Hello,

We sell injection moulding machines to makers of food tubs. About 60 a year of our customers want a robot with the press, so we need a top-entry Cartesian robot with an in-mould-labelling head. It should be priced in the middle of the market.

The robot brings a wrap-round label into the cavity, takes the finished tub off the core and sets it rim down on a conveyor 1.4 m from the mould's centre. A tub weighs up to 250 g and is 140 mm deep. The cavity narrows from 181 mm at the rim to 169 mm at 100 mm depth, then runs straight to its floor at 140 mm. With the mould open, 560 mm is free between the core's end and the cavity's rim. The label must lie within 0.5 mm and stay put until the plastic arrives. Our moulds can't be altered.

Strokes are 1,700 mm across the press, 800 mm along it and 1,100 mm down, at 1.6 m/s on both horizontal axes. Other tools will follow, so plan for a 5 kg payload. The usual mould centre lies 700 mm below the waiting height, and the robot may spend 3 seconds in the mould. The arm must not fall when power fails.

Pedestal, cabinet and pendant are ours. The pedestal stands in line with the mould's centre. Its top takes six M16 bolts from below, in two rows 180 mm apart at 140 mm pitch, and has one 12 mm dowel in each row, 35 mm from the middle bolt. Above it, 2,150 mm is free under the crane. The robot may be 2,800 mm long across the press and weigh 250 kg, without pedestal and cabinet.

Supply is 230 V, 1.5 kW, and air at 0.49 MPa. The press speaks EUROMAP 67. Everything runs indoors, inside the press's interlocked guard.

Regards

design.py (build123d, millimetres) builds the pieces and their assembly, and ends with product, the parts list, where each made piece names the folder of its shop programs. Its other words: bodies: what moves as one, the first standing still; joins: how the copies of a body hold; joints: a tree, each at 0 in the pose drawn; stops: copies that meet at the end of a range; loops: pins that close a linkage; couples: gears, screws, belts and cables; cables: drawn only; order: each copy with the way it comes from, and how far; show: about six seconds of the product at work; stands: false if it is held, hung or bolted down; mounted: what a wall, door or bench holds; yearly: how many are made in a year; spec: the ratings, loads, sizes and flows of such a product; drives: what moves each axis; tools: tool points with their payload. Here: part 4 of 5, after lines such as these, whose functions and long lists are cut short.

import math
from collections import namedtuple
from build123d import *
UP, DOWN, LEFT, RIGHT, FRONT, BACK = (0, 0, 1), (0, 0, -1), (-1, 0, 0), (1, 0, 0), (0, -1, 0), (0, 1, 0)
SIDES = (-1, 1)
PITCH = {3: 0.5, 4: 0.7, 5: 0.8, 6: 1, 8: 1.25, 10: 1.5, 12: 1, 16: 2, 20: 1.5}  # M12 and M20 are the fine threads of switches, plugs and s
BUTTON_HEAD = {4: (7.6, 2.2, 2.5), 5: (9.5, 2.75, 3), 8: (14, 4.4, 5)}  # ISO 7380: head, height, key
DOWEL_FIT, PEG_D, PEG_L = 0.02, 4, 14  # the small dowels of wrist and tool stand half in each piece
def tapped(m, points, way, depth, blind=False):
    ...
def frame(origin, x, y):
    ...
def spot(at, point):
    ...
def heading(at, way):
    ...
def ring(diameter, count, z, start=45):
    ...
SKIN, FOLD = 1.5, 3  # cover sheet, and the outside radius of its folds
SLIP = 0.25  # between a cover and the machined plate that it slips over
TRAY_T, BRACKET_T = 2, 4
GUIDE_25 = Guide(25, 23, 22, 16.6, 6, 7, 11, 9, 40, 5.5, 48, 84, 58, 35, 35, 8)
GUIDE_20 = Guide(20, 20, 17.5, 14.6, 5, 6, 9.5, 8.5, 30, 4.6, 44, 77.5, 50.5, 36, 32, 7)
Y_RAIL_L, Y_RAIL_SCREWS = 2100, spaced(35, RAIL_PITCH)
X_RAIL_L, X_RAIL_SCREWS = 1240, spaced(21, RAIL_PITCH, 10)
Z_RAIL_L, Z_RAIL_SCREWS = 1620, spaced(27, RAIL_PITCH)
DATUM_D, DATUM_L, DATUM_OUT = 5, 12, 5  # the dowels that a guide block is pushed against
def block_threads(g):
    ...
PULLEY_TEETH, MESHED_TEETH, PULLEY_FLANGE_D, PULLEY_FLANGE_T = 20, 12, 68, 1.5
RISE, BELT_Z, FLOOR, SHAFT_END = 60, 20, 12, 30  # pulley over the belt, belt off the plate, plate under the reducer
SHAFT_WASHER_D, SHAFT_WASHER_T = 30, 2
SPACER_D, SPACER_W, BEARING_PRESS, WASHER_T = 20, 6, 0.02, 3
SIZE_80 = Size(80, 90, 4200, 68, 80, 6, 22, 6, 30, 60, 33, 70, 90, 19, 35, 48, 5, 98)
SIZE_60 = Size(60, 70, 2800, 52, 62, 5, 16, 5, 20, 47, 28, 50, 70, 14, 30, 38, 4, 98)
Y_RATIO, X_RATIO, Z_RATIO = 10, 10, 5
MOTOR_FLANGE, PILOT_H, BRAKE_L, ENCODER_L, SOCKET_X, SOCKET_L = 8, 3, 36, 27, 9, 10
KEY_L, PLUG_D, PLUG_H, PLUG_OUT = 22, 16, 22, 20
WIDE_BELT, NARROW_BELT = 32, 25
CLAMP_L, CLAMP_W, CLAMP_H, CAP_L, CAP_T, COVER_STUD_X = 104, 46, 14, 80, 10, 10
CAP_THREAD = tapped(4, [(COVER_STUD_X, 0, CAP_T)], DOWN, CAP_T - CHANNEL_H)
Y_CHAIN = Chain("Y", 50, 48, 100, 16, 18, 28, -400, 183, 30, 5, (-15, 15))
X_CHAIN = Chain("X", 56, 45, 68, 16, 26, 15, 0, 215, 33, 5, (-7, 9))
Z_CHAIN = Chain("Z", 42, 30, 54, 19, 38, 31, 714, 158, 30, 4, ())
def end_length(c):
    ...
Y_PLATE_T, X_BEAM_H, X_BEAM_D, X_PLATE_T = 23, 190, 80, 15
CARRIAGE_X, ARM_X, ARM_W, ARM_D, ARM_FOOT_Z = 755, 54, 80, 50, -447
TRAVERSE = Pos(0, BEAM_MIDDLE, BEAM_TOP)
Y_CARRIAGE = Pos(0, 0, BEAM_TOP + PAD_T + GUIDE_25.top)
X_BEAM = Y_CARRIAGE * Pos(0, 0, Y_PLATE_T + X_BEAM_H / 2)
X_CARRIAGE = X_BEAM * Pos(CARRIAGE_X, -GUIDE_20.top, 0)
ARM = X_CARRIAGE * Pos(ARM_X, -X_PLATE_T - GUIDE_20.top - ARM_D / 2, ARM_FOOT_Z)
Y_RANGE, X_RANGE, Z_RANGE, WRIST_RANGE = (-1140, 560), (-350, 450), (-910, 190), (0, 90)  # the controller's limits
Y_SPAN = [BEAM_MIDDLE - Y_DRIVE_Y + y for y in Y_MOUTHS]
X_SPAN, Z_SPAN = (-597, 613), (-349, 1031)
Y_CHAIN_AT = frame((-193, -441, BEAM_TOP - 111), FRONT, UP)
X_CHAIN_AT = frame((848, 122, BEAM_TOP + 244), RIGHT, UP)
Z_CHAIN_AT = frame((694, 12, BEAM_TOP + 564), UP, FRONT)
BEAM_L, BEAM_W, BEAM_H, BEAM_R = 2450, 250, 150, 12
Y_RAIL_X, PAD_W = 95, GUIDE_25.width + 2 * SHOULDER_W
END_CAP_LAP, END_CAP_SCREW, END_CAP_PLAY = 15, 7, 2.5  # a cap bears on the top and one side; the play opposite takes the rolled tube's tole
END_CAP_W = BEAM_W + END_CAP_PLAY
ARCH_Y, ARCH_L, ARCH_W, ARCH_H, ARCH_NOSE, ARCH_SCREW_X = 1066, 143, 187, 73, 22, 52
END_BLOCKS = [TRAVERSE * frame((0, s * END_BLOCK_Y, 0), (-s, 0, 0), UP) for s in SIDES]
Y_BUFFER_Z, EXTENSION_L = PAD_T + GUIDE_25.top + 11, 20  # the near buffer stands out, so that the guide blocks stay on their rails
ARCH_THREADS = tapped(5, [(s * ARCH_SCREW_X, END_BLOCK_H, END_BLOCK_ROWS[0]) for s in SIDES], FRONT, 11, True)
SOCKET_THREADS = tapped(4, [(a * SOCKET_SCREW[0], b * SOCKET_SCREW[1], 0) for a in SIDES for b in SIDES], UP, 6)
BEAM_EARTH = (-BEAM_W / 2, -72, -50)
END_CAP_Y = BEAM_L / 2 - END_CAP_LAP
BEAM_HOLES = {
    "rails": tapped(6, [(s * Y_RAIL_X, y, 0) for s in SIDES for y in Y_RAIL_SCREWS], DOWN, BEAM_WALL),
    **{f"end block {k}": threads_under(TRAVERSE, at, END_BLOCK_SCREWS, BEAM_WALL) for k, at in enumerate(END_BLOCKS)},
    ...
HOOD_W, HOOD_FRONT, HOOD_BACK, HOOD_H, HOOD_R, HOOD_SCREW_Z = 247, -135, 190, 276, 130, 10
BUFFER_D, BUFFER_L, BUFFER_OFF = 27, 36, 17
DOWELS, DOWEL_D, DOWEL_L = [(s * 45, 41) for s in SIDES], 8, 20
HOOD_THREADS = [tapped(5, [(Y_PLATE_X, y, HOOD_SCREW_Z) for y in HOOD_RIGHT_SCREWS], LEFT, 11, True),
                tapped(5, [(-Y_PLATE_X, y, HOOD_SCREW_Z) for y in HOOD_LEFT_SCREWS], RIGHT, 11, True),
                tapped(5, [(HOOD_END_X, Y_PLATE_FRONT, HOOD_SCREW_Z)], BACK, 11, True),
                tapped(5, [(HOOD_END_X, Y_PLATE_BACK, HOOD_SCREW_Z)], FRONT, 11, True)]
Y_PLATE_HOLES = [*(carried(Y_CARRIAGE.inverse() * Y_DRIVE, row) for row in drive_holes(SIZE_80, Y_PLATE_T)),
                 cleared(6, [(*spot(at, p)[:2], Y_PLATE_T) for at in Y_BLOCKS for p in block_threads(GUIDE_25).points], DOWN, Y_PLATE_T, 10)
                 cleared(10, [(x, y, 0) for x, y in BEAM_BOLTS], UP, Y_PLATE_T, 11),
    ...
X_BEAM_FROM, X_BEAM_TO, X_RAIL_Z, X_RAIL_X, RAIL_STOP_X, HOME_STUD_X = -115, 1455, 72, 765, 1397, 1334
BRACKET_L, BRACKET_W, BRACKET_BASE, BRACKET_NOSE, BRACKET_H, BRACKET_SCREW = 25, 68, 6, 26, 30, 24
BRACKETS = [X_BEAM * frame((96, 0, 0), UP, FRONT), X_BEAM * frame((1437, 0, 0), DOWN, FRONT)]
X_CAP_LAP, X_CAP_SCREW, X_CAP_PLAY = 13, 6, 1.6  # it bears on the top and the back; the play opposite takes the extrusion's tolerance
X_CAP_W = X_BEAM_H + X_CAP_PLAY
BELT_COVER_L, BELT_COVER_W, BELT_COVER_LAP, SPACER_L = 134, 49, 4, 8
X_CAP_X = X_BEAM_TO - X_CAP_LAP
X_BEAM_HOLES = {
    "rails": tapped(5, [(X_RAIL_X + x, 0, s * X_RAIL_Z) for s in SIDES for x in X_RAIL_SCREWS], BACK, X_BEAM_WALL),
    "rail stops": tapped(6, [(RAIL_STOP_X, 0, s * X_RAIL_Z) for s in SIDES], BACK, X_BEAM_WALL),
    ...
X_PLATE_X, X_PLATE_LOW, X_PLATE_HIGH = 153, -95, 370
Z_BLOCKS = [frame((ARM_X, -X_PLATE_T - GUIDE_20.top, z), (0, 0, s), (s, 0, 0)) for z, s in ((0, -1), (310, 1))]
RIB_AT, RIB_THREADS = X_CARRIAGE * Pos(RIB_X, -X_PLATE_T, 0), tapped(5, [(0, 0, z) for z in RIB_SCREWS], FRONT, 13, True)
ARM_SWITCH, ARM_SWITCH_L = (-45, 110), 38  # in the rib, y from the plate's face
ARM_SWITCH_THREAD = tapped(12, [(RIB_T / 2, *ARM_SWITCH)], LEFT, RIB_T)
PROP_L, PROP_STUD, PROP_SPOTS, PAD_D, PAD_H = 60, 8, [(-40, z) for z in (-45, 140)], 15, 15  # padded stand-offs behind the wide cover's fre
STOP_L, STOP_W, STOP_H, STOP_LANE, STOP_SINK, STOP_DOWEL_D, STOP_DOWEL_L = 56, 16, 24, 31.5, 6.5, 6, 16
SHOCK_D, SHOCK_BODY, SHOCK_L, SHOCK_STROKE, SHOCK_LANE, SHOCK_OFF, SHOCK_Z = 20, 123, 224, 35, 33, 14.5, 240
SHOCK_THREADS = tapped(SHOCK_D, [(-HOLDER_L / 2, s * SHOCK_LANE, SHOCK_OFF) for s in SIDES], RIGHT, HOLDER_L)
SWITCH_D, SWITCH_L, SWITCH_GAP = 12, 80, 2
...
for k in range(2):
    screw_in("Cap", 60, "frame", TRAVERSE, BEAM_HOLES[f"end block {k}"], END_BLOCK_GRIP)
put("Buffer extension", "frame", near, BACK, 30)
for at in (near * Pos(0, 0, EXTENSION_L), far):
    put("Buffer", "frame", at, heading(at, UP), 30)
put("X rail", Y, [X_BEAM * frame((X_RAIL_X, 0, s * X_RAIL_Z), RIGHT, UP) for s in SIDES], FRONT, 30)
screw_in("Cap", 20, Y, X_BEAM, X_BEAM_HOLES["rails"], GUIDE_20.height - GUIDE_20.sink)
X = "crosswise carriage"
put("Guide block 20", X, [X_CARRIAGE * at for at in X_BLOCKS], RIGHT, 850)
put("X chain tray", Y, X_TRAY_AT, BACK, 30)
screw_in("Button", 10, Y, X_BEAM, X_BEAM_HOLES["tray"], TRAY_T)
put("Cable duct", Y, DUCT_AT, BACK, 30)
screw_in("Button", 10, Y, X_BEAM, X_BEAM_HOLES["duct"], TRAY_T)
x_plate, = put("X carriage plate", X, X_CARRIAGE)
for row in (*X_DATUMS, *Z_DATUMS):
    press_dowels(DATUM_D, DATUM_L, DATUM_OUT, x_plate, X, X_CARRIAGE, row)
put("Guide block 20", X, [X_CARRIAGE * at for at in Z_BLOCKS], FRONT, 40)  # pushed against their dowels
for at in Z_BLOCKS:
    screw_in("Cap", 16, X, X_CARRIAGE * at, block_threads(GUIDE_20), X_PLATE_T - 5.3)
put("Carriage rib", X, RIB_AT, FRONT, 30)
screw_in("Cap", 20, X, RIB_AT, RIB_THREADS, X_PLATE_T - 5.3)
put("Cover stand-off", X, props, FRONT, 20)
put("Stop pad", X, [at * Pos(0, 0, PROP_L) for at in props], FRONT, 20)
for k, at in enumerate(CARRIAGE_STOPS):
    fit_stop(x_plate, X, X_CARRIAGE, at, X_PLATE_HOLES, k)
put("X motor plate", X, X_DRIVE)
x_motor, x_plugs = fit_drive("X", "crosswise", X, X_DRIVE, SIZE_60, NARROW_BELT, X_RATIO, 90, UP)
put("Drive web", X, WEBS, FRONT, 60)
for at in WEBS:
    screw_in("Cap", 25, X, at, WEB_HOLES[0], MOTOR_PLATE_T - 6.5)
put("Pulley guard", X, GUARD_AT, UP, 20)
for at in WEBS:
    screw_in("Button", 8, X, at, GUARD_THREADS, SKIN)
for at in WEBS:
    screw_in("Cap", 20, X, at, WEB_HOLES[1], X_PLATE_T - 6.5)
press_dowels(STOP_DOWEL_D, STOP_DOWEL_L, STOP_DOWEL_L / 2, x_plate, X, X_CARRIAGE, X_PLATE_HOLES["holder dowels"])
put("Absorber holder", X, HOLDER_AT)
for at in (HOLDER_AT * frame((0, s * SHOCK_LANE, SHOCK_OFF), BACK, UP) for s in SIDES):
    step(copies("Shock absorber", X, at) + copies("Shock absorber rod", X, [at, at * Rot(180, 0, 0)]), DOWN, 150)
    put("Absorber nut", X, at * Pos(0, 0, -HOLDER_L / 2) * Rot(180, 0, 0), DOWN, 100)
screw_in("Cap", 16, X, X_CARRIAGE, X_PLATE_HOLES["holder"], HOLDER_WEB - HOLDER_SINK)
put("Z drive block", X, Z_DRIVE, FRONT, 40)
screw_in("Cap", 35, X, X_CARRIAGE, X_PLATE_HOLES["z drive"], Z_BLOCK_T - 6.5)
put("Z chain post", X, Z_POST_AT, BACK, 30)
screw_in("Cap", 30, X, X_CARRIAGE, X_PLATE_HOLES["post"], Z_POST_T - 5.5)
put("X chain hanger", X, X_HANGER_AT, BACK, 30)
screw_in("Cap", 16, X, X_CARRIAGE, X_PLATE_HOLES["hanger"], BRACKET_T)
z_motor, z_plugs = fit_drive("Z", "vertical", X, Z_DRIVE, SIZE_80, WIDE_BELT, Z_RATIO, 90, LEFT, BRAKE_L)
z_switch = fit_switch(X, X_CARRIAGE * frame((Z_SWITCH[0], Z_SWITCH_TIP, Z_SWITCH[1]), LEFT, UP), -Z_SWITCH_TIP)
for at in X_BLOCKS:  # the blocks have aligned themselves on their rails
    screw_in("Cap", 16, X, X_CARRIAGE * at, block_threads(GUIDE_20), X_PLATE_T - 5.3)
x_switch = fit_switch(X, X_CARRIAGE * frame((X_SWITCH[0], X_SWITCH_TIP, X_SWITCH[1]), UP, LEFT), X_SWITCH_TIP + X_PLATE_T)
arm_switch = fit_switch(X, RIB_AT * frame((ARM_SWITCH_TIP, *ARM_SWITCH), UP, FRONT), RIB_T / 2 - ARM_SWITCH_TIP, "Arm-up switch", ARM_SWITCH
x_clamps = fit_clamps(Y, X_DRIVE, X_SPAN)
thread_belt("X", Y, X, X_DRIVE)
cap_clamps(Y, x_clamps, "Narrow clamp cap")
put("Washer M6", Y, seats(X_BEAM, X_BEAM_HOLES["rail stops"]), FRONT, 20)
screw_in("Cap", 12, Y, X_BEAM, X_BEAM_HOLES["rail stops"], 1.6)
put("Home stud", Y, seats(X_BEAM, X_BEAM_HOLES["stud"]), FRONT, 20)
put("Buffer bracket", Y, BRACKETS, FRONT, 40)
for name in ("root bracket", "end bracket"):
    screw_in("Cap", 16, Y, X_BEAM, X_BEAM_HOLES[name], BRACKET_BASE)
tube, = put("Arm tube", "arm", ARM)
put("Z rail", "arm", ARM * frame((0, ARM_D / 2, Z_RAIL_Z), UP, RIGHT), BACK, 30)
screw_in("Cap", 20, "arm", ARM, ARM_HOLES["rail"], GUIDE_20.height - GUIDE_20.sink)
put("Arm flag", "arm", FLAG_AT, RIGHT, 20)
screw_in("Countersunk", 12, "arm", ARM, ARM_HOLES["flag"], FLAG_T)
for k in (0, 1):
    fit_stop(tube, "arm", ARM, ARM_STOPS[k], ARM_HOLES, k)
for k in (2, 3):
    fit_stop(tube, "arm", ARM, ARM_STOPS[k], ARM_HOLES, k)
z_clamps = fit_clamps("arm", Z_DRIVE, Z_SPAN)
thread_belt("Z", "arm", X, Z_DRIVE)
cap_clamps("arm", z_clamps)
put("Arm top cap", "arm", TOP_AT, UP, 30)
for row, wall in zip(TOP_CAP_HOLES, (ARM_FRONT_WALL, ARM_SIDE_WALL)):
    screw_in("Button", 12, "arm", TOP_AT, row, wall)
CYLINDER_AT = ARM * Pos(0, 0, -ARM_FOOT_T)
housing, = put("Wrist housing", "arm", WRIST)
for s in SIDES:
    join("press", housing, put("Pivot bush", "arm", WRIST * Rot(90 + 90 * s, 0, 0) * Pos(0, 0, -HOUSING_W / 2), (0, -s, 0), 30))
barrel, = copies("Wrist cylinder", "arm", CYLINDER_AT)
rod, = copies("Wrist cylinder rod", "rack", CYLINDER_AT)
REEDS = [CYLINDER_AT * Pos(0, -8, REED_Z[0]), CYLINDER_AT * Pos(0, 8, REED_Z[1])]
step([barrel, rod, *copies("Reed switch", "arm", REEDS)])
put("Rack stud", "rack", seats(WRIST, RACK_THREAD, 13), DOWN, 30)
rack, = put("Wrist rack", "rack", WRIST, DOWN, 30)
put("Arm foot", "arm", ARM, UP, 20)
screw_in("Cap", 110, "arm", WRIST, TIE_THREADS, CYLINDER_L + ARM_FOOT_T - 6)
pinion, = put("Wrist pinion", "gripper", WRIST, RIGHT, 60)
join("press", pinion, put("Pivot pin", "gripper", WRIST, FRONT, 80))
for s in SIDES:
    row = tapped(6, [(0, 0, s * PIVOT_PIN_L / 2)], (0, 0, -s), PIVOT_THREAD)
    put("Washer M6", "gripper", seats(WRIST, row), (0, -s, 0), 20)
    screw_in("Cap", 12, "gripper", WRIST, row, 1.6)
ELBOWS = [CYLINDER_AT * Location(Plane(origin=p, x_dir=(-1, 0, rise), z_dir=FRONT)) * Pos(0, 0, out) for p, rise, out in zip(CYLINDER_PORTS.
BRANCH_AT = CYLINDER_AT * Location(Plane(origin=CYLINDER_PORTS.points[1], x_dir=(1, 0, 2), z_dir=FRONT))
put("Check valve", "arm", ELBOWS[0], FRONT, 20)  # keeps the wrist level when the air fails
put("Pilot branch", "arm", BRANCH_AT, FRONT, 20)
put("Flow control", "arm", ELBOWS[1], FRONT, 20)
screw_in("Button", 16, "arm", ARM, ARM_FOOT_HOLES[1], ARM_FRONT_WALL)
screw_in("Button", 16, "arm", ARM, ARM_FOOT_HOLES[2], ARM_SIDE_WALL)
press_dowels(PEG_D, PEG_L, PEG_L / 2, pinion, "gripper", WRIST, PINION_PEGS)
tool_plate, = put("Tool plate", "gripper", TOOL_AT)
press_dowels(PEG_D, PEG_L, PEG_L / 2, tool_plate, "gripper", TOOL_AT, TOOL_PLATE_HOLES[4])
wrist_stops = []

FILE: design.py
for name, (x, y), reach, length in zip(("level", "tipped"), STOP_SPOTS, STOP_REACH, (25, 16)):
    at = TOOL_AT * Pos(x, y, 0) * Rot(180, 0, 0)
    aside()
    wrist_stops += put(f"Cap screw M6x{length}", "gripper", at * Pos(0, 0, reach - 6))
    put("Nut M6", "gripper", at, RIGHT, 25)
    bring(f"{name} stop", LEFT, 25)
bring("tool plate", RIGHT, 30)
screw_in("Cap", 12, "gripper", WRIST, PINION_THREADS, TOOL_PLATE_T - 5.5)
GRIP_AT = TOOL_AT * Pos(0, 0, TOOL_PLATE_T)
NOSE_AT = GRIP_AT * Pos(0, 0, GRIP_BASE_T)
put("Gripper base", "gripper", GRIP_AT, RIGHT, 30)
screw_in("Cap", 25, "gripper", TOOL_AT, TOOL_PLATE_HOLES[1], GRIP_BASE_T)
put("Gripper seal", "gripper", NOSE_AT * Pos(0, 0, -GRIP_GLAND[1] / 2), RIGHT, 10)
put("Gripper nose", "gripper", NOSE_AT, RIGHT, 30)
screw_in("Cap", 35, "gripper", GRIP_AT, GRIP_BASE_HOLES[1], NOSE_L - 6)
put("Suction cup", "gripper", NOSE_AT * Pos(0, 0, NOSE_L), RIGHT, 20)
grip_fitting, = seats(GRIP_AT, GRIP_PORT)
put("Push-in fitting", "gripper", grip_fitting, FRONT, 20)

# ---- label mandrel
SIDE_PLATES = [WRIST * Pos(0, 0, s * HOUSING_W / 2 - SIDE_T * (s < 0)) for s in SIDES]
CORE_AT = MANDREL * Pos(0, 0, RING_T)
aside()
core, = put("Mandrel core", "arm", CORE_AT)
core_fittings = seats(CORE_AT, CORE_PORT)
join("press", core, put("Insert", "arm", core_fittings, RIGHT, 90))  # set in hot
put("Push-in fitting", "arm", core_fittings, RIGHT, 90)
put("Mandrel lining", "arm", CORE_AT, LEFT, 120)
for z, way in ((GLAND_W / 2, RIGHT), (CORE_L - GLAND_W / 2, LEFT)):
    put("Lining seal", "arm", CORE_AT * Pos(0, 0, z), way, 10)
put("Tip seal", "arm", CORE_AT * Pos(0, 0, CORE_L - GLAND_H / 2), LEFT, 10)
put("Mandrel tip", "arm", CORE_AT * Pos(0, 0, CORE_L), LEFT, 20)

screw_in("Cap", 50, "arm", CORE_AT, TIP_THREAD, PLENUM_L + NECK_L + TIP_T - TIP_SINK)
put("Mandrel ring", "arm", MANDREL, RIGHT, 40)
terminal, = screw_in("Cap", 16, "arm", CORE_AT, TERMINAL_THREAD, RING_T)
BOOT_AT, = seats(CORE_AT, TERMINAL_THREAD, RING_T)
join("press", terminal, put("Terminal boot", "arm", BOOT_AT, RIGHT, 20))
POST_THREADS = tapped(6, [(x, y, -POST_L - POST_SPIGOT) for x, y in POST_SPOTS], UP, POST_INSERT_L)
for k, ((x, y), insert) in enumerate(zip(POST_SPOTS, seats(MANDREL, POST_THREADS))):
    aside()
    post, = put("Mandrel post", "arm", MANDREL * Pos(x, y, -POST_L))
    join("press", post, put("Post insert", "arm", insert, RIGHT, 20))  # set in hot
    bring(f"post {k + 1}", RIGHT, 30)
aside()
put("Mandrel cross plate", "arm", CROSS_AT)
for k, at in enumerate(SIDE_PLATES):
    aside()
    side_plate, = put("Mandrel side plate", "arm", at)
    press_dowels(PEG_D, PEG_L, PEG_L / 2, side_plate, "arm", at, SIDE_PEG)
    bring(f"side plate {k + 1}", RIGHT, 20)
    screw_in("Cap", 20, "arm", at, SIDE_THREADS, CROSS_PLATE_T)
bring("mandrel fork", RIGHT, 30)
screw_in("Cap", 12, "arm", MANDREL, POST_THREADS, CROSS_PLATE_T - POST_SPIGOT)
bring("mandrel", LEFT, 80)
for row in FITTED_THREADS:
    put("Shoulder screw", "arm", seats(WRIST, row, FITTED_SEAT + SIDE_T), heading(WRIST, tuple(-Vector(row.way))), 40)

# ---- valves, generator and board on the arm


def behind(at, point):
    """A place on the back of a unit; what stands there points its outlet up the arm."""
    return at * frame(point, BACK, RIGHT)


EJECTOR_ELBOW, MANIFOLD_ELBOW = behind(EJECTOR_AT, EJECTOR_INLET.points[0]), behind(MANIFOLD_AT, MANIFOLD_INLET.points[0])
GENERATOR_PLUG, MANIFOLD_PLUG = behind(GENERATOR_AT, GENERATOR_SOCKET), behind(MANIFOLD_AT, MANIFOLD_SOCKET)
aside()
step(copies("Ejector", "arm", EJECTOR_AT) + copies("Ejector silencer", "arm", EJECTOR_AT))
put("Supply elbow", "arm", EJECTOR_ELBOW, BACK, 20)
bring("ejector", FRONT, 40)
screw_in("Cap", 35, "arm", ARM, ARM_HOLES["ejector"], EJECTOR_D - 4)
EJECTOR_PLUG = EJECTOR_AT * frame((4, EJECTOR_H / 2, 24), RIGHT, DOWN)
put("Ejector plug", "arm", EJECTOR_PLUG, UP, 30)
aside()
put("Charging generator", "arm", GENERATOR_AT)
put("Signal plug", "arm", GENERATOR_PLUG, BACK, 20)
bring("generator", FRONT, 40)
screw_in("Button", 8, "arm", ARM, ARM_HOLES["generator"], EAR_T)
put("Vacuum filter", "arm", FILTER_AT, FRONT, 30)
screw_in("Cap", 25, "arm", ARM, ARM_HOLES["filter"], FILTER_D)
aside()
step(copies("Valve manifold", "arm", MANIFOLD_AT) + copies("Vacuum switch", "arm", MANIFOLD_AT))
put("Supply elbow", "arm", MANIFOLD_ELBOW, BACK, 20)
put("Signal plug", "arm", MANIFOLD_PLUG, BACK, 20)
bring("manifold", FRONT, 40)
screw_in("Button", 8, "arm", ARM, ARM_HOLES["manifold"], EAR_T)
manifold_fittings = seats(MANIFOLD_AT, MANIFOLD_PORTS)
put("Push-in fitting", "arm", manifold_fittings[3:5], FRONT, 20)
put("Plugged fitting", "arm", [*manifold_fittings[:3], manifold_fittings[5]], FRONT, 20)  # spare circuits for other tools
put("Cable grommet", "arm", seats(ARM, ARM_HOLES["grommet"]), FRONT, 20)
screw_in("Button", 8, "arm", ARM, ARM_HOLES["earth"], 0)
put("Hose grommet", "arm", seats(ARM, ARM_HOLES["hose port"]), LEFT, 20)
aside()
base, = put("Arm cover base", "arm", BOX_AT)
BOARD_AT = BOX_AT * BOARD_ON_BASE
join("press", base, put("Stand-off", "arm", [BOARD_AT * Pos(x, y, -STANDOFF_L) for x, y in BOARD_SPOTS], BACK, 20))
bring("arm cover base", FRONT, 30)
for name in ("base", "earth stud"):
    screw_in("Button", 8, "arm", ARM, ARM_HOLES[name], BASE_T)
put("Slot grommet", "arm", on_front(0, BOX_Z) * Pos(0, 0, BASE_T), FRONT, 20)
put("Terminal board", "arm", BOARD_AT, FRONT, 30)
screw_in("Cap", 6, "arm", BOARD_AT, tapped(3, [(x, y, 0) for x, y in BOARD_SPOTS], DOWN, STANDOFF_L), BOARD_T)

# ---- cable chains
y_links = fit_chain(Y_CHAIN, Y_CHAIN_AT, "frame", Y, (16, 10), (TRAY_T, 0))
x_links = fit_chain(X_CHAIN, X_CHAIN_AT, Y, X, (16, 16), (TRAY_T, BRACKET_T))
z_links = fit_chain(Z_CHAIN, Z_CHAIN_AT, X, "arm", (12, 8), (0, 0))

# ---- covers
for s, block_at in zip(SIDES, END_BLOCKS):
    at = TRAVERSE * frame((s * END_CAP_PLAY / 2, s * END_CAP_Y, -(BEAM_H + END_CAP_PLAY) / 2), (0, s, 0), UP)
    weld_cover("End cap", "frame", at, END_CAP_W, [("End cap cheek", -1), ("End cap plain cheek", 1)])
    bring(f"end cap {s + 2}", (0, s, 0), 40)
    weld_cover("Arch", "frame", TRAVERSE * frame((0, s * ARCH_Y, 0), (0, s, 0), UP), ARCH_W, [("Arch cheek", k) for k in SIDES])
    bring(f"arched cover {s + 2}", UP, 90)
    screw_in("Cap", 10, "frame", block_at, ARCH_THREADS, SKIN)
for name in ("cap top", "cap side 0", "cap side 1"):
    screw_in("Cap", 10, "frame", TRAVERSE, BEAM_HOLES[name], SKIN)
weld_cover("Hood", Y, Y_CARRIAGE * frame((0, 0, 0), BACK, UP), HOOD_W, [("Hood left cheek", -1), ("Hood right cheek", 1)])
bring("hood", UP, 300)
for row in HOOD_THREADS:
    screw_in("Button", 10, Y, Y_CARRIAGE, row, SKIN + SLIP)
for at in BRACKETS:
    put("Buffer", Y, at * Pos(0, BUFFER_OFF, BRACKET_L), heading(at, UP), 30)  # screwed in by hand, through the hood's cheek at the root
weld_cover("Beam cap", Y, X_BEAM * Pos(X_CAP_X, (X_BEAM_D - X_CAP_PLAY) / 2, -X_CAP_PLAY / 2), X_CAP_W, [("Beam cap plain cheek", -1), ("Beam cap cheek", 1)])
bring("beam cap", RIGHT, 40)
for name in ("cap top", "cap back"):
    screw_in("Button", 8, Y, X_BEAM, X_BEAM_HOLES[name], SKIN)
X_CAP_AT = x_clamps[1] * Pos(0, 0, CLAMP_H)
put("Spacer", Y, seats(X_CAP_AT, CAP_THREAD), UP, 20)
weld_cover("Belt cover", Y, x_clamps[1] * frame((-BELT_COVER_LAP, 0, 0), RIGHT, UP), BELT_COVER_W, [("Belt cover cheek", k) for k in SIDES])
bring("belt cover", UP, 50)
screw_in("Button", 16, Y, X_CAP_AT, CAP_THREAD, SPACER_L + SKIN)
for s, name, width, row in zip(SIDES, ("Left cover", "Right cover"), (LEFT_COVER_W, RIGHT_COVER_W), COVER_THREADS):
    weld_cover(name, X, X_CARRIAGE * frame((s * (X_PLATE_X - width / 2), 0, 0), BACK, UP), width, [("Carriage cheek", s)])
    bring(name.lower(), (s, 0, 0), 200)
    screw_in("Button", 8, X, X_CARRIAGE, row, SKIN)
shell = weld_cover("Arm cover", "arm", BOX_AT, BOX_W, [("Arm cover cheek", k) for k in SIDES])
join("weld", shell, put("Chain support", "arm", BOX_AT * frame((0, (BOX_H + SUPPORT_L) / 2, SUPPORT_Z), RIGHT, DOWN), UP, 30))
bring("arm cover", FRONT, 80)
screw_in("Button", 8, "arm", BOX_AT, BASE_HOLES[1], SKIN)

# ---- axes
joints[:0] = [
    {"name": "traverse", "type": "slide", "on": "frame", "moves": Y, "at": spot(Y_CARRIAGE, (Y_RAIL_X, 0, -GUIDE_25.height)), "axis": BACK, "range": Y_RANGE},
    {"name": "crosswise", "type": "slide", "on": Y, "moves": X, "at": spot(X_CARRIAGE, (0, GUIDE_20.height, X_RAIL_Z)), "axis": RIGHT, "range": X_RANGE},
    {"name": "vertical", "type": "slide", "on": X, "moves": "arm", "at": spot(X_CARRIAGE * Z_BLOCKS[0], (0, 0, GUIDE_20.height)), "axis": UP, "range": Z_RANGE},
    {"name": "wrist", "type": "hinge", "on": "arm", "moves": "gripper", "at": tuple(WRIST.position), "axis": BACK, "range": WRIST_RANGE},
    {"name": "rack", "type": "slide", "on": "arm", "moves": "rack", "at": spot(CYLINDER_AT, (0, 0, -CYLINDER_L)), "axis": UP, "range": (0, RACK_STROKE)}]
couples.append({"follows": "rack", "drive": "wrist", "ratio": RACK_STROKE / WRIST_RANGE[1], "between": [rack, pinion]})


# ================================================================ cables and hoses
# The cabinet is left out; every line starts at the base socket.
#   230 V three-phase from the cabinet's servo drives (fused 16 A), orange shielded chain cables:
#     drive Y, 4.2 A, 13 A peak -> 4 x 0.75 mm2, 8 across -> Y chain -> Y motor; drive X, 2.8 A, 8.5 A peak -> the same -> Y and X chains -> X motor;
#     drive Z, 4.2 A, 13 A peak -> 4 x 1.0 mm2 with a brake pair, 11 across -> Y and X chains -> Z motor, and its brake output, 24 V 0.6 A -> Z brake
#   5 V 0.2 A from each drive's encoder input, black shielded pairs -> that motor's encoder
#   24 V 5 A from the cabinet's supply, to five inductive switches, 10 mA each:
#     traverse limit (both ends), crosswise limit (outer end) and arm limit (bottom) -> the overtravel inputs of their drives, which brake at peak torque;
#     cam strip (arm may go down outside the press) and arm-up -> the press interlock, EUROMAP 67: "mould area free" closes only with one of them on
#     tool cable, 14 x AWG 22, 9 across -> all chains -> terminal board J1: 24 V, fused there at 2 A, and the controller's seven outputs and four inputs
#     J2 -> suction and blow-off of the cup and of the mandrel, 4 x 83 mA, and the label's vacuum switch: without a label there is no charge and no shot;
#     J3 -> charging generator, 0.7 A, and its trigger; J4 -> wrist valve, 2 x 83 mA, and the cup's vacuum switch;
#     J5, J6 -> the cylinder's reed switches
#   Protective earth, 2.5 mm2: base socket -> a screw on the beam, and through all chains -> a screw on the arm, both on masked metal;
#     each motor cable's earth core bonds its motor, and with it that carriage
#   30 kV 0.5 mA from the generator -> the mandrel's lining; it returns through the mould, the earth core, the arm and a strap to the generator's earth stud
#   The stop button on the pendant and the press's guard drop the safety relay. The generator goes off at once, and all three drives brake at peak
#     torque, stop category 1: 0.13 s and 105 mm on the traverse and crosswise. After 0.3 s the Z brake is on and the torque is off.
#     Without mains or with a drive at fault, its dynamic brake relay shorts the motor's windings through a resistor
#   Air at 0.49 MPa, two red 8 mm hoses -> all chains -> ejector and valve manifold
#   Every line is tied to both ends of each chain, and has 80 mm of slack inside the arm; neither is drawn
ORANGE, RED, PINK, WHITE, DARK, GREEN_YELLOW = "#e2672c rubber", "#c22040 rubber", "#c9a0c8 rubber", "white rubber", "black rubber", "#c9c23c rubber"
cables = []
BUNDLE_AT = [ARM * Location(Plane(origin=p, x_dir=Vector(BACK).cross(Vector(a) - Vector(b)), z_dir=Vector(a) - Vector(b)))
             for a, p, b in zip([BUNDLE[0], *BUNDLE], BUNDLE, [*BUNDLE[1:], BUNDLE[-1]])]


def laid(body, at, d, corners):
    """Straight runs, joined by bends of 3.5 diameters' radius."""
    corners = [Vector(spot(at, p)) for p in corners]
    ways = [(b - a).normalized() for a, b in zip(corners, corners[1:])]
    points = [(corners[0], ways[0])]
    for here, a, b in zip(corners[1:], ways, ways[1:]):
        half = math.radians(a.get_angle(b)) / 2
        run, rise = max(3.5 * d * math.tan(half), 4), 3.5 * d * (1 / math.cos(half) - 1)
        points += [(here - a * run, a), *([(here + (b - a).normalized() * rise, (a + b).normalized())] if half > 0.4 else []), (here + b * run, b)]
    points.append((corners[-1], ways[-1]))
    return [[body, tuple(p), tuple(way)] for k, (p, way) in enumerate(points) if not k or (p - points[k - 1][0]).length > 3 or k == len(points) - 1]


def hung(points):
    """A free curve beside the arm."""
    ways = [(Vector(b) - Vector(a)).normalized() for a, b in zip(points, points[1:])]
    return [["arm", spot(ARM, p), tuple((a + b).normalized())] for p, a, b in zip(points[1:], ways, ways[1:])]


def chained(c, links, across, up=0):
    return [[body, spot(at, (c.pitch / 2, up, across)), heading(at, RIGHT)] for body, at in links]


def cable(d, finish, *parts):
    cables.append({"d": d, "finish": finish, "through": [point for part in parts for point in part]})


def on_arm(at, point):
    return spot(ARM.inverse() * at, point)


def outlet(link, plug):
    return spot(link.inverse() * plug, (PLUG_OUT, 0, PLUG_H - 7))


def end_of(body, at, point, way):
    return [[body, spot(at, point), heading(at, way)]]


def from_base(across, up, d):
    """From the socket through a bay of the Y chain; also gives where the line leaves the chain."""
    end = end_length(Y_CHAIN)
    x, y, _ = spot(Y_CHAIN_AT.inverse() * SOCKET_AT, (0, 0, -12))
    start = laid("frame", Y_CHAIN_AT, d, [(x, y + up, across), (x + 25, y + up, across), (-end - 20, up, across), (-end, up, across)])
    return start + chained(Y_CHAIN, y_links, across, up), spot(Y_CARRIAGE.inverse() * Y_CHAIN_AT, (Y_CHAIN.reach - end, Y_CHAIN.lift - up, across))


def to_hood(lane, d, finish, level, corners):
    """Out of the Y chain, back over it, and in under the hood."""
    start, (x, y, z) = from_base(lane, -LAYER, d)
    cable(d, finish, start, laid(Y, Y_CARRIAGE, d, [(x, y, z), (x, y + 33, z), (x, y + 33, level), (x, corners[0][1], level), *corners]))


def to_carriage(lanes, d, finish, corners, *onward):
    """Through the hood, the duct and the X chain; lanes are its places across both chains and its layer, corners are given for its y and z."""
    (first, across, layer), end = lanes, end_length(X_CHAIN)
    up = layer * LAYER
    start, (x, y, z) = from_base(first, -up, d)
    foot = spot(Y_CARRIAGE.inverse() * X_CHAIN_AT, (-end, up, across))
    head = spot(TO_CARRIAGE * X_CHAIN_AT, (X_CHAIN.reach - end, X_CHAIN.lift - up, across))
    beam_run = [(x, y, z), (x, y + 30, z), (x, foot[1], 48 + up), (-80 - up / 2, foot[1], 48 + up), (60 - up / 2, *foot[1:]), foot]
    cable(d, finish, start, laid(Y, Y_CARRIAGE, d, beam_run), chained(X_CHAIN, x_links, across, up), laid(X, X_CARRIAGE, d, [head, *corners(*head[1:])]), *onward)


def to_arm(lanes, d, finish, across, up, over, level, corners):
    """On over the Z motor, through the Z chain and into the arm cover."""
    foot = spot(TO_CARRIAGE * Z_CHAIN_AT, (-end_length(Z_CHAIN), up, across))
    head = on_arm(Z_CHAIN_AT, (Z_CHAIN.reach - end_length(Z_CHAIN), Z_CHAIN.lift - up, across))
    to_carriage(lanes, d, finish, lambda y, z: [(23, y, z), over, (*foot[:2], level), foot],
                chained(Z_CHAIN, z_links, across, up), laid("arm", ARM, d, [head, *corners(*head[:2])]))


def from_board(plug, d, finish, x, lane, corners, *onward):
    """From a plug of the board through the slot, and down inside the arm."""
    start = on_arm(BOARD_AT, (*BOARD_PLUGS[plug], BOARD_T + PLUG_TOP))
    out, z = -68, start[2]
    cable(d, finish, laid("arm", ARM, d, [start, (start[0], out, z), (x, out, z), (x, lane[1], z), (x, lane[1], BOX_Z - 90), (*lane, BOX_Z - 190), *corners]), *onward)


def bundled(k, first, last=len(BUNDLE)):
    """Place k of six in the tied bundle."""
    x, y, _ = ring(BUNDLE_D - 6.2, 6, 0, 180)[k]
    return [["arm", spot(at, (x, y, 0)), heading(at, DOWN)] for at in BUNDLE_AT[first:last]]


def plugged(end):
    """The last straight run down to a plug or elbow inside the arm."""
    return [(*end[:2], end[2] + 25), end]


FACE, LAYER, UPPER, LOWER = -ARM_D / 2, 8, 1, -1
y_power, y_signal, y_zone, y_limit = (outlet(Y_CARRIAGE, at) for at in (*y_plugs, *y_switches))
x_power, x_signal, z_power, z_signal, x_limit, z_limit, arm_up = (outlet(X_CARRIAGE, at) for at in (*x_plugs, *z_plugs, x_switch, z_switch, arm_switch))
ejector_air, manifold_air = (on_arm(at, (ELBOW_OUT, 0, ELBOW_H)) for at in (EJECTOR_ELBOW, MANIFOLD_ELBOW))
to_hood(-41, 4, DARK, 64, [(-60, -72, 64), (-50, -108, 76), (100, -108, 76), (100, *y_zone[1:]), y_zone])
to_hood(-36, 4, DARK, 64, [(-68, -78, 64), (-58, *y_limit[1:]), y_limit])
to_hood(-29, 8, ORANGE, 92, [(*y_power[:2], 92), y_power])
to_hood(-20.5, 6, DARK, 78, [(*y_signal[:2], 78), y_signal])
for lanes, turn, side, end, down in (((-36, 24.5, LOWER), 23, 140, arm_up, [(140, -60, 300), (arm_up[0], -60, 200)]),
                                     ((-29, 19, LOWER), 17.5, 128, x_limit, [(128, -40, 340), (128, -40, 95), (*x_limit[:2], 45)])):  # over the top of the plate
    to_carriage(lanes, 4, DARK, lambda y, z: [(turn, y, z), (turn, 72 + turn, z), (side, 72 + turn, z), (side, 20, z), (side, 20, 381), (side, -30, 381), *down, end])
to_carriage((-22, 13.5, LOWER), 4, DARK, lambda y, z: [(12, y, z), (12, 100, z), (12, *z_limit[1:]), z_limit])
to_arm((0, 1, LOWER), SUPPLY_D, RED, 13, 4, (-10, 128, 330), 322,
       lambda x, y: [(x, y, 1458), (x + 28, -56, 1430), (-5, -58, 1420), (-5, 5, 1414), (-5, 5, 720), *plugged(ejector_air)])
to_arm((22, -13, LOWER), SUPPLY_D, RED, 0, -4, (-16, 142, 330), 322,
       lambda x, y: [(x, y, 1460), (x + 25, -68, 1424), (5, -68, 1416), (5, 6, 1413), (5, 6, 1300), (14, 6, 1200), (14, 6, 225), *plugged(manifold_air)])
TOOL_PLUG = on_arm(BOARD_AT, (BOARD_PLUGS["J1"][0], BOARD_W / 2, BOARD_T + 3))
to_arm((35, -22.5, LOWER), 9, DARK, -13, 0, (-22, 155, 330), 318, lambda x, y: [(x, y, 1490), (*TOOL_PLUG[:2], TOOL_PLUG[2] + 15), TOOL_PLUG])
to_carriage((-4, 15, UPPER), 8, ORANGE, lambda y, z: [(4, y, z), (4, y, x_power[2]), (x_power[0], 210, x_power[2]), x_power])
to_carriage((7, 1, UPPER), 11, ORANGE, lambda y, z: [(23, y, z), (-20, *z_power[1:]), z_power])
to_carriage((22, -13, UPPER), 6, DARK, lambda y, z: [(15, y, z), (15, y, x_signal[2]), (x_signal[0], 235, x_signal[2]), x_signal])
to_carriage((33, -22.5, UPPER), 6, DARK, lambda y, z: [(24, y, z), (-12, *z_signal[1:]), z_signal])
EARTH_HEAD = on_arm(BOX_AT, (BASE_T + BUTTON_HEAD[4][1], *ARM_EARTH))
to_arm((-11, 24, UPPER), 3.6, GREEN_YELLOW, 5, 7, (-14, 100, 306), 308,
       lambda x, y: [(x, y, 1485), (x + 8, -34, 1465), (-85, -34, 1440), (-55, -47, EARTH_HEAD[2]), (EARTH_HEAD[0], -47, EARTH_HEAD[2]), EARTH_HEAD])
x, y, z = spot(TRAVERSE.inverse() * SOCKET_AT, (40, -13, -12))
cable(3.6, GREEN_YELLOW, laid("frame", TRAVERSE, 3.6, [(x, y, z), (x, y - 20, z), (x, *BEAM_EARTH[1:]), (BEAM_EARTH[0] - BUTTON_HEAD[5][1], *BEAM_EARTH[1:])]))

# ---- on the arm
LEAD_END = on_arm(EJECTOR_PLUG, (0, 0, 56))
from_board("J2", 5, DARK, 0, (0, -5), [(0, -5, GROMMET_Z), (0, -62, GROMMET_Z), (0, -62, 718), (*LEAD_END[:2], 692), LEAD_END])
from_board("J3", 4, DARK, 5, (12, -8), [(12, -8, 370), *plugged(outlet(ARM, GENERATOR_PLUG))])
from_board("J4", 5, DARK, 9.5, (22, -5), [(22, -5, 255), *plugged(outlet(ARM, MANIFOLD_PLUG))])
for plug, x, lane, reed in zip(("J5", "J6"), (-5, -9), ((-18, -5), (-22, 1)), REEDS):
    end, level = on_arm(reed, (-CYLINDER_W / 2, 0, REED_L / 2 - 3)), HOSE_PORT_Z - 4
    from_board(plug, 3, DARK, x, lane, [(*lane, level), (-54, lane[1], level), (-54, end[1], end[2]), end])
COIL = ARM * Location(Plane(origin=(-26, -45, 640), x_dir=(0, 1, 0), z_dir=(1, 0, 3)))
cable(2, GREEN_YELLOW, end_of("arm", EJECTOR_AT, (-18, EJECTOR_H / 2, 12), (-0.5, 0.8, -0.2)),  # the coiled earth lead
      [["arm", spot(COIL * Rot(0, 0, 60 * k), (8, 0, 1.8 * k)), heading(COIL * Rot(0, 0, 60 * k), (0, 0.98, 0.2))] for k in range(2, 23)],
      end_of("arm", ARM, (EARTH[0], FACE - 3, EARTH[1]), BACK))
cable(3, GREEN_YELLOW, end_of("arm", GENERATOR_AT * Pos(-3, 0, 0), GENERATOR_STUD, LEFT), end_of("arm", ARM, (-40, -41, 323), UP),
      end_of("arm", ARM, (GENERATOR_EARTH[0], FACE - 3, GENERATOR_EARTH[1]), BACK))  # the generator's earth strap
outlets = [on_arm(EJECTOR_AT * Pos(0, -COLLET_L, 0), p) for p in EJECTOR_OUTLETS]
filter_in, filter_out, filter_branch = (on_arm(FILTER_AT, (x, s * (FILTER[1][1] + COLLET_L), FILTER_D / 2)) for x, s, _ in FILTER_PORTS)


def from_ejector(k):
    x, y, _ = outlets[k]
    return end_of("arm", ARM, outlets[k], DOWN) + hung([outlets[k], (x - 16, y + 1, 431), (x - 35, y + 1, 385), BUNDLE[0]])


for k, fitting in enumerate(core_fittings):  # the mandrel's vacuum and blow-off
    end = on_arm(fitting, (0, 0, 14))
    cable(HOSE_D, PINK, from_ejector(k), bundled(k, 0), laid("arm", ARM, HOSE_D, [(-84 - 6 * k, -62 - 5 * k, -85), (-84 - 6 * k, -60 - 5 * k, -112), (-79, *end[1:]), end]))
cable(HOSE_D, PINK, from_ejector(2), bundled(5, 0, 1), end_of("arm", ARM, filter_in, DOWN))  # the cup's vacuum, to its filter and on
cable(HOSE_D, RED, end_of("arm", ARM, filter_out, DOWN), bundled(2, 2, 7), hung([BUNDLE[6], (-70, -70, -48), (-56, -72, -80), (-28, -72, -102), (-2, -72, -140), (20, -72, -168)]),
      end_of("gripper", grip_fitting, (20, 0, 42), (-0.98, 0, -0.2)), end_of("gripper", grip_fitting, (0, 0, 14), DOWN))
SENSE_END, WRAP = on_arm(MANIFOLD_AT * Pos(-COLLET_L, 0, 0), SENSE_PORT), ARM * Pos(-34, -32, 188)
cable(SENSE_D, DARK, laid("arm", ARM, SENSE_D, [filter_branch, (*filter_branch[:2], 252), (-34, -32, 238), (-34, -32, 180), (-32, *SENSE_END[1:]), SENSE_END]))
cable(2.4, WHITE, [["arm", spot(WRAP * Rot(0, 0, 90 * k), (3.2, 0, 1.5 * k)), heading(WRAP * Rot(0, 0, 90 * k), (0, 0.96, 0.28))] for k in range(31)])  # its spiral wrap
for finish, fitting, elbow, side, loop in zip((RED, DARK), manifold_fittings[3:], ELBOWS, ((-41, -62, 36), (-40, -71, 34)),
                                              (((-64, -47, -17), (-0.15, 0.1, -1)), ((-54, -60, -45), (0, 0.25, -1)))):  # the wrist cylinder's two hoses
    x, y, z = on_arm(fitting, (0, 0, 14))
    cable(HOSE_D, finish, end_of("arm", fitting, (0, 0, 14), UP), end_of("arm", ARM, (x - 16, y - 28, z - 20), (-0.6, -0.1, -0.79)),
          end_of("arm", ARM, (x - 36, y - 20, z - 58), (-0.35, 0.3, -0.89)), end_of("arm", ARM, side, (-0.35, 0.1, -0.93)), end_of("arm", ARM, *loop), end_of("arm", elbow, (ELBOW_OUT, 0, ELBOW_H), LEFT))
cable(SENSE_D, DARK, end_of("arm", BRANCH_AT, (PILOT_OUT, 0, BRANCH_Z), RIGHT), end_of("arm", ARM, (1, -42, -63.5), (0, -0.28, 0.96)),
      end_of("arm", ELBOWS[0], (0, PILOT_OUT, ELBOW_H), FRONT))  # the check valve's pilot hose
cable(4, WHITE, end_of("arm", GENERATOR_AT * Pos(-3, 0, 0), GENERATOR_OUTLET, LEFT), bundled(4, 2),
      end_of("arm", CROSS_AT, (TERMINAL[0], 30, 4), FRONT), end_of("arm", BOOT_AT, (0, 0, BOOT_L), DOWN))  # high voltage
for at in BUNDLE_AT[::2]:  # cable ties
    cable(2.4, DARK, [["arm", spot(at * Rot(0, 0, turn), (BUNDLE_D / 2 + 1.2, 0, 0)), heading(at * Rot(0, 0, turn), BACK)] for turn in range(0, 361, 45)])


# ================================================================ the cycle
def posed(y, x, z, wrist):
    move = {"traverse": y, "crosswise": x, "vertical": z, "wrist": wrist}
    for c, travel in ((Y_CHAIN, -y), (X_CHAIN, x), (Z_CHAIN, z)):
        for k, (now, drawn) in enumerate(zip(chain_turns(c, travel), chain_turns(c))):
            if k not in (0, c.links - 2):
                move[f"{c.name} link {k + 1}"] = round(now - drawn, 3)
    return move


MOULD_Y, CONVEYOR_Y = 450, -950
CYCLE = [((MOULD_Y, 0, 0, 0), 0.55),  # over the mould
         ((MOULD_Y, 0, -700, 0), 0.6),  # down into the open mould
         ((MOULD_Y, 150, -700, 0), 0.3),  # the cup takes the tub off the core
         ((MOULD_Y, -140, -700, 0), 0.45),  # the mandrel puts the label into the cavity
         ((MOULD_Y, 0, -700, 0), 0.3),
         ((MOULD_Y, 0, 0, 0), 0.6),  # up, clear of the mould
         ((CONVEYOR_Y, 170, 0, 90), 1.5),  # out over the conveyor, the wrist tips the tub down
         ((CONVEYOR_Y, 170, -300, 90), 0.5),
         ((0, 0, 0, 0), 1.2)]


def cycle():
    steps, before = [], (0, 0, 0, 0)
    for target, seconds in CYCLE:
        count = math.ceil(max(abs(b - a) for a, b in zip(before[:3], target)) / 50)
        steps += [{"move": posed(*(a + (b - a) * (k + 1) / count for a, b in zip(before, target))), "seconds": seconds / count, "steady": True} for k in range(count)]
        before = target
    return steps


# ================================================================ parts list
GREY, ZINC, BLACK = "#687083 paint", "zinc steel", "black plastic"

ALUMINIUM, EXTRUDED, STEEL, SHEET, ACETAL = "aluminium 6061-T6", "aluminium 6063-T6", "mild steel S235", "steel DC01", "acetal (POM)"
MADE = {
    (STEEL, GREY): ["Traverse beam"],
    (STEEL, "steel"): ["Rail pad", "Sole"],
    (STEEL, ZINC): ["Cam strip", "Foot bar", "Nut bar", "Y chain plate", "X chain hanger"],
    (SHEET, GREY): ["End cap shell", "End cap cheek", "End cap plain cheek", "Arch shell", "Arch cheek", "Y chain tray", "Connector panel", "Hood shell", "Hood right cheek", "Hood left cheek",
                    "Beam cap shell", "Beam cap cheek", "Beam cap plain cheek", "Pulley guard", "Belt cover shell", "Belt cover cheek", "X chain tray", "Left cover shell", "Right cover shell", "Carriage cheek",
                    "Arm cover shell", "Arm cover cheek", "Chain support"],
    ("aluminium 5052-H32", "aluminium"): ["Cable duct", "Arm cover base"],
    (EXTRUDED, "aluminium"): ["Crosswise beam", "Arm tube"],
    (ALUMINIUM, "aluminium"): ["End block", "Belt anchor", "Y carriage plate", "Buffer bracket", "X carriage plate", "Z drive block", "X motor plate", "Drive web", "Stop block",
                               "Z chain post", "Idler", "Belt clamp", "Clamp cap", "Narrow clamp cap", "Tension lug", "Arm top cap", "Arm foot", "Wrist housing", "Tool plate",
                               "Carriage rib", "Absorber holder", "Arm flag", "Mandrel side plate", "Mandrel cross plate"],
    (ALUMINIUM, "black paint"): ["Gripper base", "Gripper nose"],
    ("steel C45", "blackened steel"): ["Idler pin", "Idler spacer", "Wrist rack", "Wrist pinion", "Pivot pin"],
    (ACETAL, BLACK): ["Mandrel core", "Mandrel lining", "Mandrel tip"],
    (ACETAL, "white plastic"): ["Mandrel ring", "Mandrel post"],
    ("FR4", "green plastic"): ["Terminal board"]}
pieces = {name: {"folder": name.lower().replace(" ", "_"), "material": material, "finish": finish} for (material, finish), names in MADE.items() for name in names}
pieces["Mandrel lining"]["grade"] = "POM-C ELS, conductive, 10 kilohm cm at most"  # it is the electrode; all other acetal insulates


def threads(*rows, male=False):
    return [{"male": male, "d": row.d, "pitch": PITCH.get(row.d, 0.907), "from": list(p), "to": list(Vector(p) + Vector(row.way) * row.depth)} for row in rows for p in row.points]


def stud(d, length, at=(0, 0, 0), way=DOWN):
    return threads(tapped(d, [at], way, length), male=True)


def buy(piece, name, material, finish, grams, tapping=(), **more):
    pieces[piece] = {"bought": name, "material": material, "finish": finish, "grams": grams, **({"threads": tapping} if tapping else {}), **more}


for piece, rows in (("Y carriage plate", Y_PLATE_HOLES), ("X carriage plate", X_PLATE_HOLES.values()), ("Wrist rack", [RACK_THREAD]),
                    ("Carriage rib", [RIB_THREADS, ARM_SWITCH_THREAD]), ("Absorber holder", [SHOCK_THREADS]), ("Mandrel core", [CORE_THREADS, TIP_THREAD])):
    pieces[piece]["threads"] = threads(*(row for row in rows if row.kind == "tap"))
pieces["Mandrel post"]["threads"] = stud(POST_STUD, POST_END - POST_NECK - POST_RELIEF[1], (0, 0, POST_END))
for piece in places:
    kind, _, size = piece.rpartition(" ")
    if kind in STANDARDS:
        pieces[piece] = {"bought": f"{STANDARDS[kind]} {size}"}
pieces.update({"Lock nut M5": {"bought": "ISO7040 M5"}, "Washer M5": {"bought": "ISO7089 M5"}, "Nut M6": {"bought": "ISO4032 M6"}, "Home stud": {"bought": "ISO4017 M6x10"},
               "Rack stud": {"bought": "ROD M10x25"}, "Dowel": {"bought": "ISO2338 8x20"}, "Stand-off": {"bought": "STANDOFF M3x10"},
               "Insert": {"bought": f"INSERT M5x{INSERT_L}"}, "Post insert": {"bought": f"INSERT M6x{POST_INSERT_L}"}, "Gripper seal": {"bought": "ORING {}x{}".format(*GRIP_SEAL)},
               "Lining seal": {"bought": f"ORING {2 * GLAND_R:g}x{CORD}"}, "Tip seal": {"bought": f"ORING {MANDREL_BORE}x{CORD}"},
               "Bearing outer ring": {"bought": "BEARING 6202"}, "Bearing inner ring": {"bought": "BEARING 6202"}})
buy("Washer M6", "large washer ISO 7093 M6", "steel", ZINC, 2.8)
buy("Thick washer", f"hardened clamping washer 8.4 x {SPACER_D} x {WASHER_T}", "steel", "blackened steel", 6)
buy("Shaft washer", f"shaft end washer 6.6 x {SHAFT_WASHER_D} x {SHAFT_WASHER_T}", "steel", ZINC, 11)
buy("Shoulder screw", f"shoulder screw ISO 7379 {FITTED_D} f9 x {FITTED_L}, thread M6", "steel", "blackened steel", 13, stud(6, FITTED_THREAD, (0, 0, -FITTED_L)))
buy("Terminal boot", "high-voltage terminal boot, 40 kV", "silicone", "black rubber", 2)
buy("Buffer extension", f"hexagon stand-off M8 x {EXTENSION_L}, 24 across flats, male and female", "steel", ZINC, 78, stud(8, 16) + threads(tapped(8, [(0, 0, EXTENSION_L)], DOWN, 17)))
buy("Cover stand-off", f"hexagon stand-off M4 x {PROP_L}, male and female", "steel", ZINC, 19, stud(4, PROP_STUD) + threads(tapped(4, [(0, 0, PROP_L)], DOWN, 12)))
buy("Spacer", "spacer sleeve 4.5 x 8 x 8", "aluminium", "aluminium", 0.8)
buy("Pivot bush", "sintered bronze bush 12 x 16 x 20", "sintered bronze", "bronze", 12)
for axis, g, length, per_metre in (("Y", GUIDE_25, Y_RAIL_L, 3.21), ("X", GUIDE_20, X_RAIL_L, 2.21), ("Z", GUIDE_20, Z_RAIL_L, 2.21)):
    buy(f"{axis} rail", f"profile rail {g.size}, {length} long", "bearing steel", "ground steel", round(length * per_metre))
for g, grams, rating in ((GUIDE_25, 500, 26.5), (GUIDE_20, 300, 17.8)):
    buy(f"Guide block {g.size}", f"ball guide block for profile rail {g.size}, preloaded, {rating} kN", "bearing steel", "ground steel", grams, threads(block_threads(g)))
for axis, size, belt, span, ratio, motor, grams in (("Y", SIZE_80, WIDE_BELT, Y_SPAN, Y_RATIO, "750 W 2.4 N m 4.2 A", 1), ("X", SIZE_60, NARROW_BELT, X_SPAN, X_RATIO, "400 W 1.3 N m 2.8 A", 0.5),
                                                    ("Z", SIZE_80, WIDE_BELT, Z_SPAN, Z_RATIO, "750 W 2.4 N m 4.2 A, spring brake 24 V 5 N m", 1)):
    name = f"AC servo motor {size.square} mm 230 V 3000 rpm (5000 at most) {motor}, 17 bit absolute encoder"
    buy(f"{axis} motor stator", name, "aluminium", "black paint", 1700 * grams, stud(12, SOCKET_L, sockets(size, 0)[0], FRONT))
    buy(f"{axis} motor rotor", name, "steel", "steel", 750 * grams)
    buy(f"{axis} motor encoder", name, "PA6-GF30", BLACK, 150, stud(12, SOCKET_L, (-SOCKET_X, -size.square / 2, -ENCODER_L / 2), FRONT))
    if axis == "Z":
        buy("Z motor brake", name, "steel", "black paint", 700)
    name = f"planetary reducer {size.outside} mm, {ratio}:1, 8 arcmin, tapered roller output bearings for {size.radial} N radial at the pulley"
    buy(f"{axis} reducer", name, "steel", "aluminium", 2300 * grams, threads(*reducer_threads(size)))
    buy(f"{axis} reducer output", name, "steel", "steel", 600 * grams, threads(tapped(size.screw, [(0, 0, SHAFT_END)], DOWN, 16)))
    buy(f"{axis} reducer input", name, "steel", "steel", 200 * grams, threads(hub_screw(size)))
    buy(f"Key {size.key}", f"parallel key DIN 6885 A {size.key} x {size.key} x {KEY_L}", "steel C45", "steel", 6)
    buy(f"{axis} pulley", f"timing pulley T10, {PULLEY_TEETH} teeth, {belt} mm belt, bore {size.shaft}, keyway, hard anodised", "aluminium", "aluminium", 9 * belt)
    name = f"timing belt T10, {belt} wide, open, polyurethane with high-flex steel cords, {round(span[1] - span[0]) + 2 * CAP_L + 150} long"
    buy(f"{axis} belt", name, "TPU", "black rubber", round((span[1] - span[0] + 2 * CAP_L) * belt * 0.0046), flexible=True)
    buy(f"{axis} belt loop", name, "TPU", "black rubber", belt, flexible=True)
for c, grams in ((Y_CHAIN, 66), (X_CHAIN, 57), (Z_CHAIN, 26)):
    size = f"{c.high} x {c.wide}, pitch {c.pitch}"
    buy(f"{c.name} chain link", f"self-supporting cable chain link {size}{', with dividers and shelf' * bool(c.dividers)}", "PA6-GF30", "#3a3c44 plastic", grams)
    buy(f"{c.name} chain foot", f"cable chain end with pins {size}", "PA6-GF30", "#3a3c44 plastic", grams)
    buy(f"{c.name} chain head", f"cable chain end with bores {size}", "PA6-GF30", "#3a3c44 plastic", grams)
PLUG_THREAD = threads(tapped(12, [(0, 0, 0)], UP, SOCKET_L + 0.5))
buy("Motor plug", "keyed angled motor plug M12, 630 V 16 A, shielded", "zinc", "nickel", 35, PLUG_THREAD)
buy("Encoder plug", "keyed angled encoder plug M12, 8 poles, shielded", "zinc", "nickel", 35, PLUG_THREAD)
buy("Ejector plug", "moulded valve-unit lead end, keyed, M12 x 1, 8 poles, 24 V 2 A", "PA6", BLACK, 25, PLUG_THREAD)
buy("Signal plug", "moulded angled lead end, keyed, M12 x 1, 5 poles, 24 V 4 A", "PA6", BLACK, 15, PLUG_THREAD)
buy("Base socket", "modular panel connector, keyed: 3 motor modules 400 V 16 A, 3 encoder modules, signals 24 V, earth, air 8 mm", "aluminium", "grey paint", 350, threads(SOCKET_THREADS))
for piece, length, grams in (("Home switch", SWITCH_L, 30), ("Arm-up switch", ARM_SWITCH_L, 16)):
    buy(piece, f"inductive proximity switch M12 x 1, {length} long, with plug socket, 24 V PNP, flush, 4 mm on steel and aluminium alike", "brass", "nickel", grams, stud(12, length, way=UP))
buy("Switch nut", "lock nut M12 x 1", "brass", "nickel", 4, threads(tapped(12, [(0, 0, 0)], UP, 4)))
buy("Buffer", "conical rubber buffer 27 x 36, stud M8", "rubber NR", "black rubber", 28, stud(8, 16))
name = f"double-ended hydraulic shock absorber M{SHOCK_D} x 1.5, stroke {SHOCK_STROKE}, 52 J a stroke, to 3.5 m/s"
buy("Shock absorber", name, "steel", "blackened steel", 240, stud(SHOCK_D, SHOCK_BODY, (0, 0, SHOCK_BODY / 2)))
buy("Shock absorber rod", name, "steel", "steel", 20)
buy("Absorber nut", f"lock nut M{SHOCK_D} x 1.5, 24 across flats", "steel", "blackened steel", 10, threads(tapped(SHOCK_D, [(0, 0, 0)], UP, 6)))
buy("Stop pad", "rubber buffer 15 x 15, stud M4", "rubber NR", "black rubber", 6, stud(4, 10))
name = "compact air cylinder ISO 21287 50 x 40, inside thread M10, with two reed switches 24 V"
buy("Wrist cylinder", name, "aluminium", "aluminium", 600, threads(CYLINDER_PORTS))
buy("Wrist cylinder rod", name, "stainless steel", "stainless steel", 130, threads(tapped(10, [(0, 0, -CYLINDER_L - CYLINDER_NECK - RACK_STROKE)], UP, 16)))
buy("Reed switch", name, "PA6", BLACK, 5)
buy("Flow control", "one-way flow control elbow G1/8, 6 mm push-in", "brass", "nickel", 22, stud(CYLINDER_PORTS.d, 6))
buy("Check valve", "one-way flow control elbow G1/8 with piloted check valve and bleed, 6 mm push-in, 4 mm pilot port", "brass", "nickel", 45, stud(CYLINDER_PORTS.d, 6))
buy("Pilot branch", "stackable push-in elbow G1/8, male and female, 4 mm hose", "brass", "nickel", 16, stud(PORT_D, 6) + threads(BRANCH_THREAD))
buy("Supply elbow", "push-in swivel elbow G1/8, 8 mm hose", "brass", "nickel", 18, stud(PORT_D, 6))
buy("Vacuum filter", "in-line vacuum filter with 6 mm push-in ports and a 4 mm sensing branch", "PBT", BLACK, 18)
buy("Push-in fitting", "push-in fitting M5, 6 mm hose", "brass", "#3f6fb5 plastic", 5, stud(5, 4))
buy("Plugged fitting", "push-in fitting M5, 6 mm, with blanking plug", "brass", "#3f6fb5 plastic", 6, stud(5, 4))
buy("Suction cup", "vacuum bellows cup 30, stud M5", "silicone", "#d02a45 plastic", 9, stud(5, 6))
name = "vacuum ejector unit, two circuits, each with suction and blow-off valves 24 V 2 W, a vacuum switch on the mandrel's circuit, and a port block with silencer"
buy("Ejector", name, "aluminium", "#b4b9c4 paint", 300, stud(12, SOCKET_L, (4, EJECTOR_H / 2, 24), BACK) + threads(EJECTOR_INLET))
buy("Ejector silencer", name, "PA6", BLACK, 50)
buy("Charging generator", "label charging generator 24 V 0.7 A, 0 to 30 kV, with earth stud", "ABS", "white plastic", 340, stud(12, SOCKET_L, GENERATOR_SOCKET))
name = "valve manifold, one 5/2 bistable valve 24 V 2 W and two spare stations, G1/8 supply, six M5 ports, with digital vacuum switch"
buy("Valve manifold", name, "aluminium", "aluminium", 240, threads(MANIFOLD_PORTS, MANIFOLD_INLET) + stud(12, SOCKET_L, MANIFOLD_SOCKET))
buy("Vacuum switch", name, "PBT", "#3d4a7a plastic", 40)
buy("Cable grommet", "rubber grommet 8 x 12 x 4", "rubber", "grey rubber", 1)
buy("Slot grommet", f"oval rubber grommet {CABLE_SLOT_W} x {CABLE_SLOT_L} x {BASE_T + ARM_FRONT_WALL}", "rubber", "black rubber", 6)
buy("Hose grommet", "rubber grommet 18 x 22 x 5", "rubber", "black rubber", 2)

if __name__ == "__main__":
    def placed(name, piece):
        return [at * piece for at in places[name]]

    assembly = Compound(children=[
        *placed("Traverse beam", make_traverse_beam()),  # Traverse beam
        *placed("Rail pad", make_rail_pad()),  # Rail pad
        *placed("Sole", make_sole()),  # Sole
        *placed("Foot bar", make_foot_bar()),  # Foot bar
        *placed("Y rail", make_rail(GUIDE_25, Y_RAIL_L, Y_RAIL_SCREWS)),  # Y rail
        *placed("Guide block 25", make_guide_block(GUIDE_25)),  # Guide block 25
        *placed("Cam strip", make_cam_strip()),  # Cam strip
        *placed("Belt anchor", make_belt_anchor()),  # Belt anchor
        *placed("Y chain tray", make_y_chain_tray()),  # Y chain tray
        *placed("Connector panel", make_connector_panel()),  # Connector panel
        *placed("Base socket", make_base_socket()),  # Base socket
        *placed("Y carriage plate", make_y_carriage_plate()),  # Y carriage plate
        *placed("Dowel", make_dowel(DOWEL_D, DOWEL_L)),  # Dowel
        *placed("Dowel 4x14", make_dowel(PEG_D, PEG_L)),  # Dowel 4x14
        *placed("Dowel 5x12", make_dowel(DATUM_D, DATUM_L)),  # Dowel 5x12
        *placed("Dowel 6x16", make_dowel(STOP_DOWEL_D, STOP_DOWEL_L)),  # Dowel 6x16
        *placed("Crosswise beam", make_crosswise_beam()),  # Crosswise beam
        *placed("Nut bar", make_nut_bar()),  # Nut bar
        *placed("Y chain plate", make_y_chain_plate()),  # Y chain plate
        *placed("Y reducer", make_reducer(SIZE_80)),  # Y reducer
        *placed("Y reducer output", make_reducer_output(SIZE_80, WIDE_BELT)),  # Y reducer output
        *placed("Y reducer input", make_reducer_input(SIZE_80)),  # Y reducer input
        *placed("Key 6", make_key(SIZE_80)),  # Key 6
        *placed("Y pulley", make_pulley(SIZE_80, WIDE_BELT)),  # Y pulley
        *placed("Shaft washer", make_washer(6.6, SHAFT_WASHER_D, SHAFT_WASHER_T)),  # Shaft washer
        *placed("Idler", make_idler()),  # Idler
        *placed("Bearing outer ring", make_bearing_ring(True)),  # Bearing outer ring
        *placed("Bearing inner ring", make_bearing_ring(False)),  # Bearing inner ring
        *placed("Idler spacer", make_idler_spacer()),  # Idler spacer
        *placed("Idler pin", make_idler_pin()),  # Idler pin
        *placed("Thick washer", make_washer(8.4, SPACER_D, WASHER_T)),  # Thick washer
        *placed("Y motor stator", make_motor_stator(SIZE_80)),  # Y motor stator
        *placed("Y motor rotor", make_motor_rotor(SIZE_80, 0)),  # Y motor rotor
        *placed("Y motor encoder", make_motor_encoder(SIZE_80)),  # Y motor encoder
        *placed("Motor plug", make_angled_plug()),  # Motor plug
        *placed("Encoder plug", make_angled_plug()),  # Encoder plug
        *placed("Home switch", make_switch(SWITCH_L)),  # Home switch
        *placed("Switch nut", make_nut(12, 17, 4)),  # Switch nut
        *placed("Arm-up switch", make_switch(ARM_SWITCH_L)),  # Arm-up switch
        *placed("Signal plug", make_angled_plug()),  # Signal plug
        *placed("Belt clamp", make_belt_clamp()),  # Belt clamp
        *placed("Washer M5", make_washer(5.3, 10, 1)),  # Washer M5
        *placed("Tension lug", make_tension_lug()),  # Tension lug

        *placed("Y belt", make_belt_run(Y_SPAN, WIDE_BELT)),  # Y belt
        *placed("Y belt loop", make_belt_loop(WIDE_BELT)),  # Y belt loop
        *placed("Clamp cap", make_clamp_cap(WIDE_BELT)),  # Clamp cap
        *placed("End block", make_end_block()),  # End block
